**Background**

Builders of SCARA robots fit the reduction gear straight into their own joint castings. They have little length for it, and any slack in the gear shows at the tool. We supply components for such joints and want to add a strain wave gear, sold as a bare set without housing, motor or output bearing. We are a gear and bearing-ring works. Our finest hob is module 0.3, and our grinding machines grind only round and flat surfaces.

**Goals**

- Reduction of 60:1 with the housing side fixed.
- Output torque of 7.8 N·m rated, 28 N·m at start and stop, and 54 N·m momentarily.
- Input speed of 3,500 r/min on average and 8,500 r/min at most.
- Rated output from a servo motor that gives 0.32 N·m.
- Lost motion of no more than 1 minute of arc at the output.
- Full function with the motor shaft up to 0.2 mm off the gear's axis.

**Constraints**

- No more than 55 mm in diameter, 32 mm long and 120 g.
- Housing: a 40 H7 bore, a flat seat around it, and twelve M2.5 threads on a 44.5 mm circle.
- Output flange: an 11 mm spigot and six M4 screws on a 17 mm circle. Its face lies 17.5 mm behind the housing's seat.
- Motor: an 8 mm shaft with a 3 x 3 mm parallel key, a spacer and an end screw.
- The joint's crossed roller bearing takes all outside forces and tilting moments.
- The gear runs in grease inside a sealed joint.
- The set must come out of the housing for service without damage to the fit.
- 10,000 sets a year.

The designer's answer:

**What the torque does to a 40 mm bore**

The momentary torque sizes the structure. At a mesh radius of about 19 mm, 54 N·m is 54/0.019 = 2,840 N around the teeth. At the input, taking 70% efficiency, it is 54/(60 × 0.7) = 1.3 N·m. Rated load needs 7.8/(60 × 0.7) = 0.19 N·m of the motor's 0.32.

An oval with two lobes needs a tooth difference of two, so 60:1 means 120 teeth on the flexible gear and 122 on the fixed ring. Three lobes would share the load better, but need 180 teeth for the same ratio. At module 0.3 that is a 54 mm pitch circle, which can't pass a 40 mm bore. With 120 teeth the circle is 36 mm. Module 0.4 would make it 48 mm, so I use the finest hob.

The output sits on a small circle behind the gear, which suits a cup with a boss in its floor. A flat gear with two toothed rings would be shorter. It would bring the output out on a large ring, though, and add a second mesh to the lost motion.

**A cup that bends twice a turn**

The rim moves 0.3 mm in and out over the balls, one module each way. The cup's tips are at 37.6 mm and the ring's at 37.64, so the cup slides in while it is still round. Sprung, the teeth overlap by 0.28 mm on the long axis and clear by 0.32 on the short one.

The rim opens like a cone, so the stroke is about 0.33 mm at the front of the mesh and 0.22 at the back. Straight flanks would bear at one end only. I let the cup's flanks fall away by 0.4 degrees each way from a crown 4 mm behind the rim.

The rim is 0.33 mm thick under the teeth. Its bending stress is 210,000 × 0.165 × 3 × 0.3/18.2² = 94 MPa before the notch effect of the tooth roots, which get 0.1 mm fillets. Their fatigue under torque is still to be worked out. The wall is 0.24 mm. The floor thickens from 0.24 to 0.4 mm toward the boss, because shear rises as the radius falls. At 54 N·m its worst place is where the taper starts, at 14.9 mm radius: 54,000/(2π × 14.9² × 0.24) = 161 MPa. Left at 0.24 mm up to the boss's fillet, at 12.1 mm radius, it would see 245 MPa.

The cup is 42CrMo4. It is forged thick, turned thin, hobbed, hardened and tempered to 38 HRC, then ground inside and at the boss. The teeth are hobbed thin by what the quench adds.

Six M4 screws don't hold the boss by friction alone. Even class 12.9 gives 6 × 6,600 N × 0.14 × 0.0085 m = 47 N·m. I add two hardened 3 mm dowels on an 18 mm circle. They carry all 54 N·m at 3,000 N each, which is 425 MPa of shear. The joint builder would have to supply them, with a clamping ring for the screw heads, and ream two holes.

**The fixed ring**

The ring is a ductile iron casting, turned and drilled. Its teeth are broached, so the toothed bore is open at both ends. The roots at 38.35 mm leave 0.83 mm of wall inside the 40 mm pilot. The flange is 6 mm thick and 50 mm across. Twelve M2.5 screws of class 12.9 hold 12 × 2,500 × 0.14 × 0.02225 = 93 N·m by friction. Two M3 holes jack the ring off its pilot. A shallow scallop in the edge leaves 0.5 mm of iron outside one of these threads.

The ring's flanks follow the sprung cup with 0.006 mm of play on each flank at the long axis. That play closes to nothing 10 degrees to either side, so the mesh has no designed backlash. The tips are relieved by 0.05 mm for wind-up under the momentary torque.

**Making the oval turn**

A plain oval rubbing in the cup would slide at π × 0.036 × 3,500/60 = 6.6 m/s. I use a thin ball bearing sprung over an oval plug instead: 23 balls of 3.5 mm between races of 100Cr6. The inner race is 0.8 mm thick, and bending costs it 210,000 × 0.4 × 3 × 0.32/13.85² = 420 MPa. A press fit of 0.012 mm adds about 90 MPa of hoop stress. The race turns with the plug, so both are steady loads, 510 MPa together. The outer race bends to and fro by 210,000 × 0.345 × 3 × 0.3/17.65² = 209 MPa. The fatigue life of both races must be calculated before release; if it falls short, they must be thinner. The cage is a moulded PA6 comb, pushed in from behind once the balls are loaded.

The plug is C45, 27.54 mm on its long axis and 26.27 on its short one. Our grinders can't follow an oval, so it has to be ground as a series of eccentric round arcs. The model still shows an ellipse, and needs their radii and centres. Plugs come in grades of stroke 0.01 mm apart, all of one girth. The grade closes the mesh of each matched ring and cup without changing the bearing's fit.

**A motor shaft that is not quite central**

A plug fixed to the shaft would be simpler. At the front of the mesh, however, the cup's tips stand only 0.04 mm from the ring's roots, so a 0.2 mm offset would jam them. The plug therefore centres itself in the mesh, and an Oldham coupling drives it. A sintered ring has two lugs on each face, at right angles, between slots in the plug and slots in the hub's flange. The hub has 0.3 mm of room all round in the plug's bore.

Each pair of lugs has 0.04 mm of play at about 10 mm radius. Both pairs together give 0.008 rad at the input, or 0.46 minutes of arc at the output. The coupling ring also has a 31.5 mm flange that keeps the cage from backing out.

I estimate that the cup pulls the wave generator inward with up to 125 N. This goes through the coupling ring to the hub's flange, and from there to the shaft's end screw. When the joint drives the motor the push reverses, and a bronze washer and a DIN 471 circlip take it. An M2 set screw only holds the key down.

**Putting it together**

The balls go in with the races offset, and the inner race is pinched oval for the last ones. The cage follows, then the plug. The coupling ring, the plug with its bearing, the washer and the circlip are stacked on the hub with 0.25 mm of end play.

In the joint, the round cup enters the ring first. The wave generator then slides into the cup, where a 0.35 mm lead-in on the outer race cams the rim oval. Between hub and cup floor, 8.6 mm stay free for the M4 heads, their clamping ring and the shaft's end screw. There are no cables.

**Check against the brief**

- Ratio: met, 60:1, reversed.
- Rated torque from the motor: met by calculation, 0.19 of 0.32 N·m. Life at 7.8 N·m is to be tested.
- 28 N·m at start and stop: to be tested.
- 54 N·m: cup floor, dowels and ring screws hold by calculation, at 161 of about 520 MPa in shear, 425 of about 1,000 MPa, and 54 of 93 N·m. Tooth skipping is to be tested, since I estimate 0.04 mm of wind-up against 0.047 of tip clearance. The drive must keep emergency stops below this torque.
- 3,500 and 8,500 r/min: to be tested.
- Lost motion: the coupling takes 0.46 of the 1 minute; the whole set is to be tested.
- Shaft offset: met, 0.3 mm of room for 0.2.
- Size: met, 50 mm across of 55 and 28.2 long of 32.
- Mass: met, under 120 g. Ring 33 g, cup 15, bearing 10, plug 16, coupling ring 7, and hub with its small parts 18 make about 100 g. My nominal 90 g is therefore low.
- Interfaces: housing and motor met. The output flange stays open until the joint builder agrees to two added dowels and a clamping ring.
- Service: met for the ring, with the jacking holes. The cup's boss has none, and needs threads to draw it off spigot and dowels.
- Sealed, greased joint: met. No steel is plated, so rust protection depends on oil in transit and grease in use.
- 10,000 a year: casting, forging, moulding, sintering and stamping suit it. Pairing rings with cups and grading plugs remain as labour. Not costed.

The gear can be driven backwards, so the joint needs its own brake.

design.py (build123d, millimetres) builds the pieces and their assembly, and ends with product, the parts list, where each made piece names the folder of its shop programs. Its other words: bodies: what moves as one, the first standing still; joins: how the copies of a body hold; joints: a tree, each at 0 in the pose drawn; flexible: thin and springy; couples: gears, screws, belts and cables; order: each copy with the way it comes from, and how far; show: about six seconds of the product at work; stands: false if it is held, hung or bolted down; mounted: what a wall, door or bench holds; hosted: borne by the machine named in part_of; planet: wheels on a carrier; part_of: the larger machine; yearly: how many are made in a year; spec: the ratings, loads, sizes and flows of such a product; turn: leaves its place by turning; aside: pushed off its place meanwhile.

FILE: design.py
"""Cup-type strain wave gear, 60:1, as a component set: circular spline, flexspline and wave generator."""

from math import acos, cos, pi, radians, sin, sqrt, tan

from build123d import *


# Every piece has its axis along z and its input-side face at z = 0.
# Fitted, the oval plug springs races and rim out by STROKE on its long axis, and in on its short one. Over the balls the
# teeth then reach 0.28 into each other at both ends of the long axis, and clear by 0.32 on the short one.
# Flexspline and races are springs, drawn round as they are made: the plug's oval lies in the inner race by what it bends it

# Gearing
MODULE = 0.3
CUP_TEETH = 120
RING_TEETH = CUP_TEETH + 2
RATIO = CUP_TEETH / (RING_TEETH - CUP_TEETH)  # 60 turns in for one turn out, reversed
STROKE = MODULE  # radial travel of the rim over the balls, each way
PRESSURE_ANGLE = 14.5  # of the hob; with the shift the flanks lean 20 degrees
SHIFT = 2.35
THINNING = 0.05  # off the cup's teeth at their crown; the ring's teeth are thicker by as much
# The cup opens like a cone. Its flanks fall away from a crown: toward the rim by as much as that swings further,
# so that they bear evenly, and toward the back, where the tips swing less and have to pass the ring's.
CROWN_BACK = 4  # from the rim
LEAD_RELIEF = 0.4  # degrees on each flank
FLANK_PLAY = 0.006  # on the long axis; it closes to nothing 10 degrees to either side, so there is no backlash
CUP_TIP_D = 37.6
CUP_ROOT_D = MODULE * (CUP_TEETH + 2 * SHIFT - 2.5)
ROOT_FILLET = 0.1  # left by the hob's rounded tips
RING_TIP_D = CUP_TIP_D + 0.04  # the cup slides into the ring while it is still round
RING_ROOT_D = 38.35
RING_TIP_RELIEF = 0.05  # lets the cup's tips swing in and out with the mesh wound up by the momentary torque

# Circular spline
RING_D = 50
RING_T = 6
RING_EDGE = 0.2
PILOT_D = 40  # h7, centres the ring in the host
PILOT_L = 2
MOUTH_D = 38.4
MOUTH_DEPTH = 0.9
MOUTH_EDGE = 0.3
BROACH_BORE = RING_TIP_D - 0.1  # before the teeth are cut
BOLT_CIRCLE = 44.5
BOLTS = 12
BOLT_HOLE_D = 2.9  # ISO 273 medium, M2.5
JACK_THREAD = 3  # two M3 holes lift the ring off its pilot
HOLE_MOUTH_D = 3.3
SCALLOP_R = 12
SCALLOP_DEPTH = 0.85
SCALLOP_BLEND = 3
SCALLOP_ANGLE = 176.5  # from the upper jacking hole

# Flexspline
CUP_BORE = 36
CUP_WALL = 0.24
CUP_DEPTH = 18.8  # rim to the flat inside of the diaphragm
CUP_CORNER_R = 0.8  # inside
RIM_EDGE = 0.1
RIM_D = CUP_ROOT_D - 0.04  # behind the teeth, where the hob runs out
TOOTH_L = 7
TOOTH_RAMP = 0.7
RIM_TAPER = 2  # the rim thins to the wall over this length
DIAPHRAGM_ROOT_T = 0.4
BOSS_FILLET = 0.6
BOSS_D = 23
BOSS_BORE = 11  # H7, on the output's spigot
BOSS_BOLT_CIRCLE = 17
BOSS_BOLTS = 6
BOSS_HOLE_D = 4.3  # ISO 273 fine, for the host's M4 screws and clamping ring
DOWEL_D = 3  # H7, for the host's two hardened ISO 8734 pins, which clock the cup and hold the momentary torque
DOWEL_CIRCLE = 18
SEAT_TO_BOSS = 17.5

# Wave bearing
BALLS = 23
BALL_D = 3.5
GROOVE_R = 0.515 * BALL_D
RACE_SLIP = 0.02  # the generator slides into the cup by hand
OUTER_RACE_D = CUP_BORE - RACE_SLIP
OUTER_RACE_BORE = 34.6
OUTER_RACE_W = 6
INNER_RACE_BORE = 26.9
INNER_RACE_D = 28.5
INNER_RACE_W = 5
RACE_EDGE = 0.12
RACE_LEAD, RACE_LEAD_L = 0.35, 0.6  # at the outer race's back; more than the stroke, so that it cams the round cup oval
BALL_CIRCLE = (OUTER_RACE_BORE + INNER_RACE_D) / 2
BALL_PLAY = 0.006  # at each groove, held by sorting races and balls; the plug's fit takes up half of it
OUTER_GROOVE_CENTRE = (BALL_CIRCLE + BALL_D) / 2 + BALL_PLAY - GROOVE_R
INNER_GROOVE_CENTRE = (BALL_CIRCLE - BALL_D) / 2 - BALL_PLAY + GROOVE_R
CAGE_W = 2.1  # radial
CAGE_H = 4.3
CAGE_BACK = 1.1
POCKET_W = 3.65
POCKET_L = POCKET_W + 2 * STROKE  # the balls ride the oval, and the nylon ring bends after them by about 0.1
POCKET_FLOOR_R = 1.2
POCKET_END_PLAY = 0.05
DRAFT = 0.5

# Plug, Oldham coupling and hub
PLUG_FIT = 0.012  # the oval's girth is that of a circle so much over the race's bore: 90 MPa of hoop stress
# Plugs are ground in grades of stroke, 0.01 apart and all of one girth; each set takes the grade that closes its mesh
PLUG_LONG_R = (INNER_RACE_BORE + RACE_SLIP) / 2 + 2 * BALL_PLAY + STROKE
PLUG_SHORT_R = INNER_RACE_BORE + PLUG_FIT - STROKE**2 / INNER_RACE_BORE - PLUG_LONG_R
PLUG_SHOULDER_D = 28.2
PLUG_SHOULDER_T = 0.6
PLUG_T = INNER_RACE_W + PLUG_SHOULDER_T
FLOAT = 0.3  # the motor shaft may be this far off the gear's axis
SLOT_W = 4
SLOT_DEPTH = 2
SLOT_END_R = 12.3
SLOT_CORNER_R = 1.1  # left by a 2 mm end mill
LUG_PLAY = 0.04
LUG_H = 1.8
LUG_OUTER_R = 10.9  # the lugs run from here into the bore
LUG_EDGE = 0.5  # lead-in on the flanks, more than the float
PUNCH_LAND = 0.15  # the flat in which a pressed chamfer ends
LUG_CORNER_R = 0.8
COUPLING_D = 22.4
COUPLING_BORE = 15.7
COUPLING_T = 2.1
GUARD_D = 31.5  # the coupling ring's flange keeps the cage in
GUARD_T = 1.5
HUB_D = 15
HUB_BORE = 8  # H7, for the motor shaft, whose spacer and end screw clamp the hub against the cup's pull of up to 125 N
HUB_FLANGE_D = 22
HUB_FLANGE_T = 2
HUB_SLOT_FROM = 6.1  # the slots' round corners clear the lugs at full float
HUB_SLOT_DEPTH = HUB_FLANGE_T + 0.2
PLUG_BORE = HUB_D + 2 * FLOAT  # the hub meets it at the end of its float
KEY_W = 3  # JS9, for a DIN 6885 parallel key 3 x 3
KEYWAY_TOP = 5.4  # from the axis
KEY_TOP = 5.2
SET_SCREW_D = 2  # ISO 4026 M2 x 2; it holds the key down, and is set with thread locker
SET_SCREW_L = 2
SET_SCREW_KEY, SET_SCREW_SOCKET, SET_SCREW_POINT = 0.9, 0.8, 0.24
SET_SCREW_BACK = 1.9  # from the hub's face
SET_SCREW_MOUTH_D = 2.6
CLIP_GROOVE_D = 14.3  # DIN 471, 15 mm shaft
CLIP_GROOVE_W = 1.1
END_PLAY = 0.25  # of washer, plug and coupling ring between circlip and flange
CLIP_T = 1
CLIP_D = 17.5
CLIP_OFFSET = 0.6  # the band is widest opposite the gap, 2.2 to DIN 471
CLIP_EYE_CIRCLE = 17.9
CLIP_EYE_D = 3
CLIP_HOLE_D = 1.7
CLIP_EYE_ANGLE = 13.5
CLIP_BAND_END = 36  # where the band swells into the eye
WASHER_D = 20.4
WASHER_BORE = 15.2
WASHER_T = 0.6
EDGE = 0.3  # lead-in on bores and spigots
FINE_EDGE = 0.2

# Stations along the axis, from the ring's input face
CUP_AT = -0.4
OUTER_RACE_AT = -0.1
BALLS_AT = OUTER_RACE_AT - OUTER_RACE_W / 2
PLUG_AT = BALLS_AT + INNER_RACE_W / 2
CAGE_AT = BALLS_AT - BALL_D / 2 - POCKET_END_PLAY - CAGE_BACK + CAGE_H
COUPLING_AT = PLUG_AT - PLUG_T
WASHER_AT = PLUG_AT + WASHER_T
CLIP_AT = WASHER_AT + CLIP_T
HUB_AT = 4.7
BOSS_AT = -RING_T - SEAT_TO_BOSS
CUP_L = CUP_AT - BOSS_AT
CROWN_STROKE = STROKE * (CUP_DEPTH - CROWN_BACK) / (CUP_DEPTH + BALLS_AT - CUP_AT)  # the cone's apex lies in the diaphragm
HUB_NECK_L = HUB_AT - COUPLING_AT + COUPLING_T + END_PLAY
HUB_L = HUB_NECK_L + HUB_FLANGE_T
CLIP_GROOVE_BACK = HUB_AT - CLIP_AT

RING_ANGLE = 125
KEYWAY_ANGLE = 222
WAVE_ANGLE = KEYWAY_ANGLE - 90  # the long axis
CUP_ANGLE = RING_ANGLE - (WAVE_ANGLE - RING_ANGLE) / RATIO  # tooth to gap at both ends of the long axis
CAGE_ANGLE = 8.4
CLIP_ANGLE = 242


def polar(radius, angle):
    return radius * cos(angle), radius * sin(angle)


def cup_half_tooth(radius):
    """Half the thickness of a flexspline tooth at its crown and that radius, along the arc."""
    alpha = radians(PRESSURE_ANGLE)
    pitch_r = MODULE * CUP_TEETH / 2
    here = acos(pitch_r * cos(alpha) / radius)
    on_pitch = MODULE * (pi / 2 + 2 * SHIFT * tan(alpha)) - THINNING
    return radius * (on_pitch / (2 * pitch_r) + tan(alpha) - alpha - tan(here) + here)


def ring_flank():
    """(radius, half angle) along one side of a ring gap, tip to root: the cup's crown at full stroke, relieved at the tip."""
    tip, root = RING_TIP_D / 2, RING_ROOT_D / 2
    stations = ((tip, RING_TIP_RELIEF), ((2 * tip + root) / 3, 0), (root, 0))
    return [(r, (cup_half_tooth(r - CROWN_STROKE) + FLANK_PLAY + relief) / r) for r, relief in stations]


def ring_bore():
    """Corners of the toothed opening of the circular spline; a gap lies on +x."""
    flank, pitch = ring_flank(), 2 * pi / RING_TEETH
    gap = [(r, -a) for r, a in flank] + flank[::-1]
    return [polar(r, k * pitch + a) for k in range(RING_TEETH) for r, a in gap]


def cup_gap(back):
    """One hobbed gap of the flexspline, on +x, so far behind the rim."""
    relief = abs(back - CROWN_BACK) * tan(radians(LEAD_RELIEF))
    radii = (CUP_ROOT_D / 2, (CUP_ROOT_D + CUP_TIP_D) / 4, CUP_TIP_D / 2 + 0.05)
    upper = [polar(r, pi / CUP_TEETH - (cup_half_tooth(r) - relief) / r) for r in radii]
    lower = [(x, -y) for x, y in upper]
    with BuildSketch(Plane.XY.offset(-back)) as gap:
        with BuildLine():
            ThreePointArc(*upper)
            Line(upper[-1], lower[-1])
            ThreePointArc(*lower)
            Line(lower[0], upper[0])
        make_face()
        fillet(gap.vertices().group_by(Axis.X)[0], ROOT_FILLET)
    return gap.sketch


def scallop():
    """Centre of the scallop, and for each of its ends: the blend's centre, its point on the rim and its point on the scallop."""
    middle, far, near = radians(SCALLOP_ANGLE), RING_D / 2 - SCALLOP_DEPTH + SCALLOP_R, RING_D / 2 - SCALLOP_BLEND
    between = SCALLOP_R + SCALLOP_BLEND
    spread = acos((far**2 + near**2 - between**2) / (2 * far * near))
    centre, ends = Vector(polar(far, middle)), []
    for angle in (middle - spread, middle + spread):
        blend = Vector(polar(near, angle))
        ends.append((blend, Vector(polar(RING_D / 2, angle)), blend + (centre - blend) * (SCALLOP_BLEND / between)))
    return centre, ends


def ring_outline():
    """The flange with its scallop."""
    _, ((_, rim_a, hollow_a), (_, rim_b, hollow_b)) = scallop()
    with BuildSketch() as outline:
        with BuildLine():
            ThreePointArc(rim_b, (RING_D / 2, 0), rim_a)
            RadiusArc(rim_a, hollow_a, -SCALLOP_BLEND)
            RadiusArc(hollow_a, hollow_b, SCALLOP_R)
            RadiusArc(hollow_b, rim_b, -SCALLOP_BLEND)
        make_face()
    return outline.sketch


def make_circular_spline():
    back, lead = -RING_T - PILOT_L, (MOUTH_D - BROACH_BORE) / 2
    with BuildPart() as ring:
        extrude(ring_outline(), amount=RING_T, dir=(0, 0, -1))
        chamfer(ring.edges().group_by(Axis.Z)[0] + ring.edges().group_by(Axis.Z)[-1], RING_EDGE)
        with BuildSketch(Plane.XY.offset(-RING_T)):
            Circle(PILOT_D / 2)
        extrude(amount=-PILOT_L)
        chamfer(ring.edges().group_by(Axis.Z)[0], EDGE)
        # Bolt holes, and the two jacking holes midway between them
        with PolarLocations(BOLT_CIRCLE / 2, BOLTS, start_angle=180 / BOLTS):
            CounterSinkHole(BOLT_HOLE_D / 2, HOLE_MOUTH_D / 2, counter_sink_angle=90)
        with PolarLocations(BOLT_CIRCLE / 2, 2):
            CounterSinkHole(JACK_THREAD / 2, HOLE_MOUTH_D / 2, counter_sink_angle=90)
        # Mouth, and the lead-in at both ends of the teeth
        with BuildSketch(Plane.XZ):
            Polygon((0, 0), (0, back), (MOUTH_D / 2, back), (BROACH_BORE / 2, back + lead),
                    (BROACH_BORE / 2, -MOUTH_DEPTH - lead), (MOUTH_D / 2, -MOUTH_DEPTH),
                    (MOUTH_D / 2, -MOUTH_EDGE), (MOUTH_D / 2 + MOUTH_EDGE, 0), align=None)
        revolve(axis=Axis.Z, mode=Mode.SUBTRACT)
        with BuildSketch():
            Polygon(*ring_bore(), align=None)
        extrude(amount=back, mode=Mode.SUBTRACT)
    return ring.part


def corner(sketch, x, y):
    return sketch.vertices().sort_by_distance((x, y, 0))[0]


def cup_section():
    """Half section of the flexspline before hobbing: rim, wall, diaphragm and boss, as (radius, z)."""
    bore, wall, tip, root = CUP_BORE / 2, CUP_BORE / 2 + CUP_WALL, CUP_TIP_D / 2, RIM_D / 2
    back, ramp_end = -CUP_DEPTH - CUP_WALL, -TOOTH_L - TOOTH_RAMP
    with BuildSketch() as section:
        Polygon((bore + RIM_EDGE, 0), (bore, -EDGE), (bore, -CUP_DEPTH), (BOSS_BORE / 2 + FINE_EDGE, -CUP_DEPTH),
                (BOSS_BORE / 2, -CUP_DEPTH - FINE_EDGE), (BOSS_BORE / 2, EDGE - CUP_L), (BOSS_BORE / 2 + EDGE, -CUP_L),
                (BOSS_D / 2 - EDGE, -CUP_L), (BOSS_D / 2, EDGE - CUP_L), (BOSS_D / 2, -CUP_DEPTH - DIAPHRAGM_ROOT_T),
                ((BOSS_D / 2 + wall) / 2, back), (wall, back), (wall, ramp_end - RIM_TAPER), (root, ramp_end),
                (tip, -TOOTH_L), (tip, -RIM_EDGE), (tip - RIM_EDGE, 0), align=None)
        fillet(corner(section, bore, -CUP_DEPTH), CUP_CORNER_R)
        fillet(corner(section, wall, back), CUP_CORNER_R + CUP_WALL)
        fillet(corner(section, BOSS_D / 2, -CUP_DEPTH - DIAPHRAGM_ROOT_T), BOSS_FILLET)
    return section.sketch


def make_flexspline():
    with BuildPart() as gap:
        loft([cup_gap(back) for back in (-EDGE, CROWN_BACK, TOOTH_L + TOOTH_RAMP)], ruled=True)
    with BuildPart() as cup:
        revolve(Plane.XZ * cup_section(), Axis.Z)
        with PolarLocations(BOSS_BOLT_CIRCLE / 2, BOSS_BOLTS):
            Hole(BOSS_HOLE_D / 2)
        # Two dowel holes midway between the bolts, entered from the boss's face
        with Locations(Location((0, 0, -CUP_L), (180, 0, 0))):
            with PolarLocations(DOWEL_CIRCLE / 2, 2, start_angle=90):
                CounterSinkHole(DOWEL_D / 2, DOWEL_D / 2 + EDGE, counter_sink_angle=90)
        with PolarLocations(0, CUP_TEETH, start_angle=180 / CUP_TEETH):
            add(gap.part, mode=Mode.SUBTRACT)
    return cup.part


def race_section(bore, outside, width, groove_centre):
    """Half section of a race, as (radius, z)."""
    with BuildSketch() as section:
        with Locations(((bore + outside) / 4, -width / 2)):
            Rectangle((outside - bore) / 2, width)
        chamfer(section.vertices(), RACE_EDGE)
        with Locations((groove_centre, -width / 2)):
            Circle(GROOVE_R, mode=Mode.SUBTRACT)
    return section.sketch


def make_outer_race():
    with BuildPart() as race:
        revolve(Plane.XZ * race_section(OUTER_RACE_BORE, OUTER_RACE_D, OUTER_RACE_W, OUTER_GROOVE_CENTRE), Axis.Z)
        with BuildSketch(Plane.XZ):
            with Locations((OUTER_RACE_D / 2, -OUTER_RACE_W)):
                Polygon((0, 0), (0, RACE_LEAD_L), (-RACE_LEAD, 0), align=None)
        revolve(axis=Axis.Z, mode=Mode.SUBTRACT)
    return race.part


def make_inner_race():
    with BuildPart() as race:
        revolve(Plane.XZ * race_section(INNER_RACE_BORE, INNER_RACE_D, INNER_RACE_W, INNER_GROOVE_CENTRE), Axis.Z)
    return race.part


def make_ball():
    with BuildPart() as ball:
        Sphere(BALL_D / 2)
    return ball.part


def make_cage():
    with BuildPart() as pocket:
        with BuildSketch(Plane.XY.offset(CAGE_BACK - CAGE_H)):
            SlotOverall(POCKET_L, POCKET_W)
        extrude(amount=CAGE_H, taper=-DRAFT)
        fillet(pocket.edges().group_by(Axis.Z)[0], POCKET_FLOOR_R)
    with BuildPart() as cage:
        with BuildSketch(Plane.XY.offset(-CAGE_H)):
            Circle((BALL_CIRCLE + CAGE_W) / 2)
            Circle((BALL_CIRCLE - CAGE_W) / 2, mode=Mode.SUBTRACT)
        extrude(amount=CAGE_H, taper=DRAFT)
        with PolarLocations(BALL_CIRCLE / 2, BALLS):
            add(pocket.part, mode=Mode.SUBTRACT)
    return cage.part


def make_plug():
    with BuildPart() as plug:
        with BuildSketch():
            Ellipse(PLUG_LONG_R, PLUG_SHORT_R)
        extrude(amount=-INNER_RACE_W)
        chamfer(plug.edges().group_by(Axis.Z)[-1], EDGE)
        with BuildSketch(Plane.XY.offset(-INNER_RACE_W)):
            Circle(PLUG_SHOULDER_D / 2)
        extrude(amount=-PLUG_SHOULDER_T)
        Hole(PLUG_BORE / 2)
        chamfer(plug.edges().filter_by(GeomType.CIRCLE).sort_by(SortBy.RADIUS)[:2], EDGE)
        # The slots lie on the short axis, where the balls carry nothing
        with BuildSketch(Plane.XY.offset(-PLUG_T)):
            RectangleRounded(SLOT_W, 2 * SLOT_END_R, SLOT_CORNER_R)
        extrude(amount=SLOT_DEPTH, mode=Mode.SUBTRACT)
        with BuildSketch(Plane.XY.offset(-PLUG_T)):
            RectangleRounded(SLOT_W + 2 * EDGE, 2 * (SLOT_END_R + EDGE), SLOT_CORNER_R + EDGE)
        extrude(amount=EDGE, taper=45, mode=Mode.SUBTRACT)
    return plug.part


def lug_bar(stock=0):
    """Plan of the two front lugs, on the y axis, before the bore parts them."""
    with BuildSketch() as bar:
        RectangleRounded(SLOT_W - LUG_PLAY + 2 * stock, 2 * LUG_OUTER_R, LUG_CORNER_R)
    return bar.sketch


def make_coupling_ring(lug_stock=0):
    step, flank = (COUPLING_T - GUARD_T) / 2, (SLOT_W - LUG_PLAY) / 2
    land = COUPLING_BORE / 2 + PUNCH_LAND
    with BuildPart() as lugs:
        extrude(Plane.XY.offset(-EDGE) * lug_bar(lug_stock), amount=EDGE + LUG_H)
        # Lead-ins on the flanks, and at the bore
        with BuildSketch(Plane.XZ):
            Polygon((flank - LUG_EDGE, LUG_H), (flank, LUG_H - LUG_EDGE), (SLOT_W, LUG_H - LUG_EDGE), (SLOT_W, LUG_H), align=None)
            mirror(about=Plane.YZ)
        extrude(amount=COUPLING_D, both=True, mode=Mode.SUBTRACT)
        with Locations((0, 0, LUG_H)):
            Cone(land, land + EDGE, EDGE, align=(Align.CENTER, Align.CENTER, Align.MAX), mode=Mode.SUBTRACT)
    with BuildPart() as ring:
        with BuildSketch(Plane.XZ):
            Polygon((0, -EDGE), (0, EDGE - COUPLING_T), (land, EDGE - COUPLING_T), (land + EDGE, -COUPLING_T), (COUPLING_D / 2, -COUPLING_T),
                    (COUPLING_D / 2 + step, step - COUPLING_T), (GUARD_D / 2, step - COUPLING_T), (GUARD_D / 2, -step),
                    (COUPLING_D / 2 + step, -step), (COUPLING_D / 2, 0), (land + EDGE, 0), (land, -EDGE), align=None)
        revolve(axis=Axis.Z)
        # The rear pair of lugs is the front pair turned over, at right angles to it
        with Locations(Location(), Location((0, 0, -COUPLING_T), (180, 0, 90))):
            add(lugs.part)
        Hole(COUPLING_BORE / 2)
    return ring.part


def hub_section():
    """Half section of the turned hub, as (radius, z)."""
    bore, neck, flange = HUB_BORE / 2, HUB_D / 2, HUB_FLANGE_D / 2
    with BuildSketch() as section:
        Polygon((bore, 0), (bore, -HUB_L), (flange, -HUB_L), (flange, -HUB_NECK_L), (neck, -HUB_NECK_L), (neck, 0), align=None)
        chamfer([corner(section, bore, 0), corner(section, bore, -HUB_L)], EDGE)
        chamfer([corner(section, neck, 0), corner(section, flange, -HUB_L), corner(section, flange, -HUB_NECK_L)], FINE_EDGE)
        with Locations((CLIP_GROOVE_D / 2, -CLIP_GROOVE_BACK)):
            Rectangle(neck, CLIP_GROOVE_W, align=(Align.MIN, Align.MAX), mode=Mode.SUBTRACT)
    return section.sketch


def make_hub():
    with BuildPart() as hub:
        revolve(Plane.XZ * hub_section(), Axis.Z)
        with BuildSketch():
            Rectangle(KEYWAY_TOP, KEY_W, align=(Align.MIN, Align.CENTER))
        extrude(amount=-HUB_L, mode=Mode.SUBTRACT)
        # Slots for the coupling ring's rear lugs, clear of the keyway
        with BuildSketch(Plane.XY.offset(-HUB_L)):
            with PolarLocations(HUB_SLOT_FROM, 2, start_angle=90):
                RectangleRounded(HUB_FLANGE_D / 2, SLOT_W, SLOT_CORNER_R, align=(Align.MIN, Align.CENTER))
        extrude(amount=HUB_SLOT_DEPTH, mode=Mode.SUBTRACT)
        with Locations(Plane.YZ.offset(HUB_D / 2) * Pos(0, -SET_SCREW_BACK)):
            CounterSinkHole(SET_SCREW_D / 2, SET_SCREW_MOUTH_D / 2, depth=HUB_D / 2, counter_sink_angle=90)
    return hub.part


def make_thrust_washer():
    with BuildPart() as washer:
        with BuildSketch():
            Circle(WASHER_D / 2)
            Circle(WASHER_BORE / 2, mode=Mode.SUBTRACT)
        extrude(amount=-WASHER_T)
    return washer.part


def make_circlip():
    eye_angle = radians(CLIP_EYE_ANGLE)
    eye = Vector(polar(CLIP_EYE_CIRCLE / 2, eye_angle))
    band_end = Vector(polar(CLIP_D / 2, radians(CLIP_BAND_END))) - Vector(CLIP_OFFSET, 0)
    eye_start, eye_top, eye_end = (eye + Vector(polar(CLIP_EYE_D / 2, eye_angle + radians(a))) for a in (60, 0, -90))
    jaw = Vector(sqrt((CLIP_GROOVE_D / 2) ** 2 - eye_end.Y**2), eye_end.Y)
    with BuildPart() as clip:
        with BuildSketch():
            with BuildLine():
                band = RadiusArc((-CLIP_OFFSET - CLIP_D / 2, 0), band_end, CLIP_D / 2)
                TangentArc(band_end, eye_start, tangent=band % 1)
                ThreePointArc(eye_start, eye_top, eye_end)
                Line(eye_end, jaw)
                RadiusArc(jaw, (-CLIP_GROOVE_D / 2, 0), -CLIP_GROOVE_D / 2)
                Line((-CLIP_GROOVE_D / 2, 0), band @ 0)
            make_face()
            with Locations(eye):
                Circle(CLIP_HOLE_D / 2, mode=Mode.SUBTRACT)
            mirror(about=Plane.XZ)
        extrude(amount=CLIP_T, dir=(0, 0, -1))
    return clip.part


def make_set_screw():
    with BuildPart() as screw:
        Cylinder(SET_SCREW_D / 2, SET_SCREW_L, align=(Align.CENTER, Align.CENTER, Align.MAX))
        chamfer(screw.edges().sort_by(Axis.Z)[0], SET_SCREW_POINT)
        with BuildSketch():
            RegularPolygon(SET_SCREW_KEY / 2, 6, major_radius=False)
        extrude(amount=-SET_SCREW_SOCKET, mode=Mode.SUBTRACT)
    return screw.part


# The set stands on its rim, with its axis along x and the input side toward +x
AXIS_Z = RING_D / 2
GEAR = Location(Plane(origin=(0, 0, AXIS_Z), x_dir=(0, 1, 0), z_dir=(1, 0, 0)))


def on_axis(station, angle=0):
    return GEAR * Location((0, 0, station), (0, 0, angle))


def radial(angle):
    return [0, cos(radians(angle)), sin(radians(angle))]


def ball_centre(k):
    y, z = polar(BALL_CIRCLE / 2, radians(CAGE_ANGLE + k * 360 / BALLS))
    return [BALLS_AT, y, AXIS_Z + z]


if __name__ == "__main__":
    ball = make_ball()
    assembly = Compound(children=[
        on_axis(0, RING_ANGLE) * make_circular_spline(),  # Circular spline-1
        on_axis(CUP_AT, CUP_ANGLE) * make_flexspline(),  # Flexspline-1
        on_axis(OUTER_RACE_AT) * make_outer_race(),  # Outer race-1
        on_axis(PLUG_AT) * make_inner_race(),  # Inner race-1
        *[on_axis(BALLS_AT, CAGE_ANGLE) * place * ball for place in PolarLocations(BALL_CIRCLE / 2, BALLS)],  # Ball
        on_axis(CAGE_AT, CAGE_ANGLE) * make_cage(),  # Cage-1
        on_axis(PLUG_AT, WAVE_ANGLE) * make_plug(),  # Plug-1
        on_axis(COUPLING_AT, WAVE_ANGLE) * make_coupling_ring(),  # Coupling ring-1
        on_axis(HUB_AT, KEYWAY_ANGLE) * make_hub(),  # Hub-1
        on_axis(WASHER_AT) * make_thrust_washer(),  # Thrust washer-1
        on_axis(CLIP_AT, CLIP_ANGLE) * make_circlip(),  # Circlip-1
        on_axis(HUB_AT - SET_SCREW_BACK, KEYWAY_ANGLE) * Location((KEY_TOP + SET_SCREW_L, 0, 0), (0, 90, 0)) * make_set_screw(),  # Set screw-1
    ])

ball_copies = [f"Ball-{k + 1}" for k in range(BALLS)]
centre, forward, backward = [0, 0, AXIS_Z], [1, 0, 0], [-1, 0, 0]
CAGE_RATIO = (1 - BALL_D / BALL_CIRCLE) / 2 - (1 + BALL_D / BALL_CIRCLE) / 2 / RATIO
SPIN_RATIO = -(1 - CAGE_RATIO) * (BALL_CIRCLE - BALL_D) / BALL_D
RATED_TORQUE, MOMENTARY_TORQUE = 7.8, 54  # N m at the boss; 28 for start and stop
MOTOR_TORQUE = 0.32  # N m, the host's 100 W servo
LOADING_SHIFT = 0.6  # the first balls go in with the races offset; for the last, the inner race is pinched oval instead

product = {
    "name": "Strain wave gear component set, cup type, 60:1",
    "yearly": 10000,
    "part_of": "SCARA robot joint",
    "stands": False,
    "mounted": ["Circular spline-1"],
    "pieces": {
        # No piece is painted or plated: the set is shipped oiled, and runs sealed in the host's grease
        "Circular spline": {"folder": "circular_spline", "material": "ductile iron", "finish": "bright steel"},  # bare machined iron
        "Flexspline": {"folder": "flexspline", "material": "alloy steel 42CrMo4", "finish": "steel", "flexible": True},
        "Outer race": {"folder": "outer_race", "material": "bearing steel 100Cr6", "finish": "bright steel", "flexible": True},
        "Inner race": {"folder": "inner_race", "material": "bearing steel 100Cr6", "finish": "bright steel", "flexible": True},
        "Ball": {"bought": f"BALL {BALL_D}", "finish": "chrome"},  # lapped chrome steel, not plated
        "Cage": {"folder": "cage", "material": "PA6", "finish": "#2b2a28 plastic"},
        "Plug": {"folder": "plug", "material": "steel C45", "finish": "bright steel"},
        "Coupling ring": {"folder": "coupling_ring", "material": "sintered steel", "finish": "steel"},
        "Hub": {"folder": "hub", "material": "steel C45", "finish": "bright steel"},
        "Thrust washer": {"folder": "thrust_washer", "material": "phosphor bronze", "finish": "bronze"},
        "Circlip": {"bought": "DIN 471 circlip 15 x 1", "material": "spring steel", "finish": "blackened steel", "flexible": True},
        "Set screw": {"bought": f"ISO4026 M{SET_SCREW_D}x{SET_SCREW_L}", "finish": "blackened steel"},
    },
    "bodies": {
        "ring": ["Circular spline-1"],
        "wave generator": ["Plug-1", "Inner race-1"],
        "coupling": ["Coupling ring-1"],
        "hub": ["Hub-1", "Thrust washer-1", "Circlip-1", "Set screw-1"],
        "cage": ["Cage-1"],
        **{f"ball {k + 1}": [name] for k, name in enumerate(ball_copies)},
        "cup": ["Flexspline-1", "Outer race-1"],  # the sprung rim grips the race, which carries no torque and may creep round in it
    },
    "joins": [["Inner race-1", "Plug-1", "press"], ["Circlip-1", "Hub-1", "snap"]],
    # The set has no drive and no wiring; the host's crossed roller bearing carries the output
    # The plug runs in the wave bearing, centred by the mesh. The hub turns it through the coupling, and lies wherever the host's motor shaft does
    "joints": [
        {"name": "input", "type": "hinge", "on": "ring", "moves": "wave generator", "at": centre, "axis": forward},
        {"name": "output", "type": "hinge", "on": "ring", "moves": "cup", "at": centre, "axis": forward, "hosted": True},
        {"name": "orbit", "type": "hinge", "on": "ring", "moves": "cage", "at": [BALLS_AT, 0, AXIS_Z], "axis": forward},
        *[{"name": f"spin {k + 1}", "type": "hinge", "on": "cage", "moves": f"ball {k + 1}", "at": ball_centre(k), "axis": forward} for k in range(BALLS)],
        # Both slides end where the hub meets the plug's bore, so together they reach FLOAT in any direction
        {"name": "float across", "type": "slide", "on": "wave generator", "moves": "coupling", "at": [COUPLING_AT, 0, AXIS_Z], "axis": radial(WAVE_ANGLE + 90), "range": [-FLOAT, FLOAT]},
        {"name": "float along", "type": "slide", "on": "coupling", "moves": "hub", "at": [COUPLING_AT - COUPLING_T, 0, AXIS_Z], "axis": radial(WAVE_ANGLE), "range": [-FLOAT, FLOAT]},
    ],
    "couples": [
        # Each turn of the plug rolls the cup's teeth once round in the fixed ring's, which walks the cup two teeth back
        {"follows": "output", "drive": "input", "ratio": -1 / RATIO, "between": ["Flexspline-1", "Circular spline-1"]},
        {"follows": "orbit", "drive": "input", "ratio": CAGE_RATIO, "between": ["Ball-1", "Outer race-1"], "friction": True, "planet": True},
        *[{"follows": f"spin {k + 1}", "drive": "input", "ratio": SPIN_RATIO, "between": [name, "Inner race-1"], "friction": True, "planet": True} for k, name in enumerate(ball_copies)],
    ],
    "order": [
        {"group": "bearing", "steps": [
            {"put": ["Outer race-1"]},
            {"put": ["Inner race-1"], "from": forward, "travel": 10},
            *[{"put": [ball_copies[k]], "turn": {"at": centre, "axis": forward, "angle": -k * 360 / BALLS},
               "aside": {"Inner race-1": [-LOADING_SHIFT * v for v in radial(CAGE_ANGLE)]},
               "path": [[-LOADING_SHIFT / 2 * v for v in radial(CAGE_ANGLE)], [10, 0, 0]]} for k in reversed(range(BALLS))],
            {"put": ["Cage-1"], "from": backward, "travel": 10},
            {"put": ["Plug-1"], "from": backward, "travel": 10},
        ]},
        {"group": "generator", "steps": [
            {"put": ["Hub-1"]},
            {"put": ["Coupling ring-1"], "from": forward, "travel": 20},
            {"put": ["@bearing"], "from": forward, "travel": 20},
            {"put": ["Thrust washer-1"], "from": forward, "travel": 10},
            {"put": ["Circlip-1"], "from": forward, "travel": 10},
            {"put": ["Set screw-1"], "from": radial(KEYWAY_ANGLE), "travel": 5},
        ]},
        # Rings and cups are paired by their sizes over pins, the plug's grade takes up what is left, and the three members are run together and marked as a set.
        # The host fits them in this order, the generator on its motor shaft
        {"put": ["Circular spline-1"]},
        {"put": ["Flexspline-1"], "from": backward, "travel": 15},
        {"put": ["@generator"], "from": forward, "travel": 20},
    ],
    "show": [
        {"move": {"input": 360}, "seconds": 1.5},
        {"move": {"input": 90 * RATIO}, "seconds": 2},
        {"move": {"input": 45 * RATIO}, "seconds": 1.5},
        *[{"move": {"float across": across, "float along": along}, "seconds": 0.35} for across, along in ((FLOAT, 0), (0, -FLOAT), (0, 0))],
    ],
    "spec": {
        "grams": 90,
        "size": [HUB_AT - BOSS_AT, RING_D, RING_D],
        "mates": [["Circular spline-1", f"PCD {BOLT_CIRCLE}"], ["Flexspline-1", f"PCD {BOSS_BOLT_CIRCLE}"]],
        "loads": [{"joint": "output", "newton_metres": MOMENTARY_TORQUE}],
        "work": [{"drive": "input", "by": "motor", "out": "output", "travel": 360 / RATIO, "newtons": 1000 * RATED_TORQUE, "rated": 1000 * MOTOR_TORQUE}],
    },
}
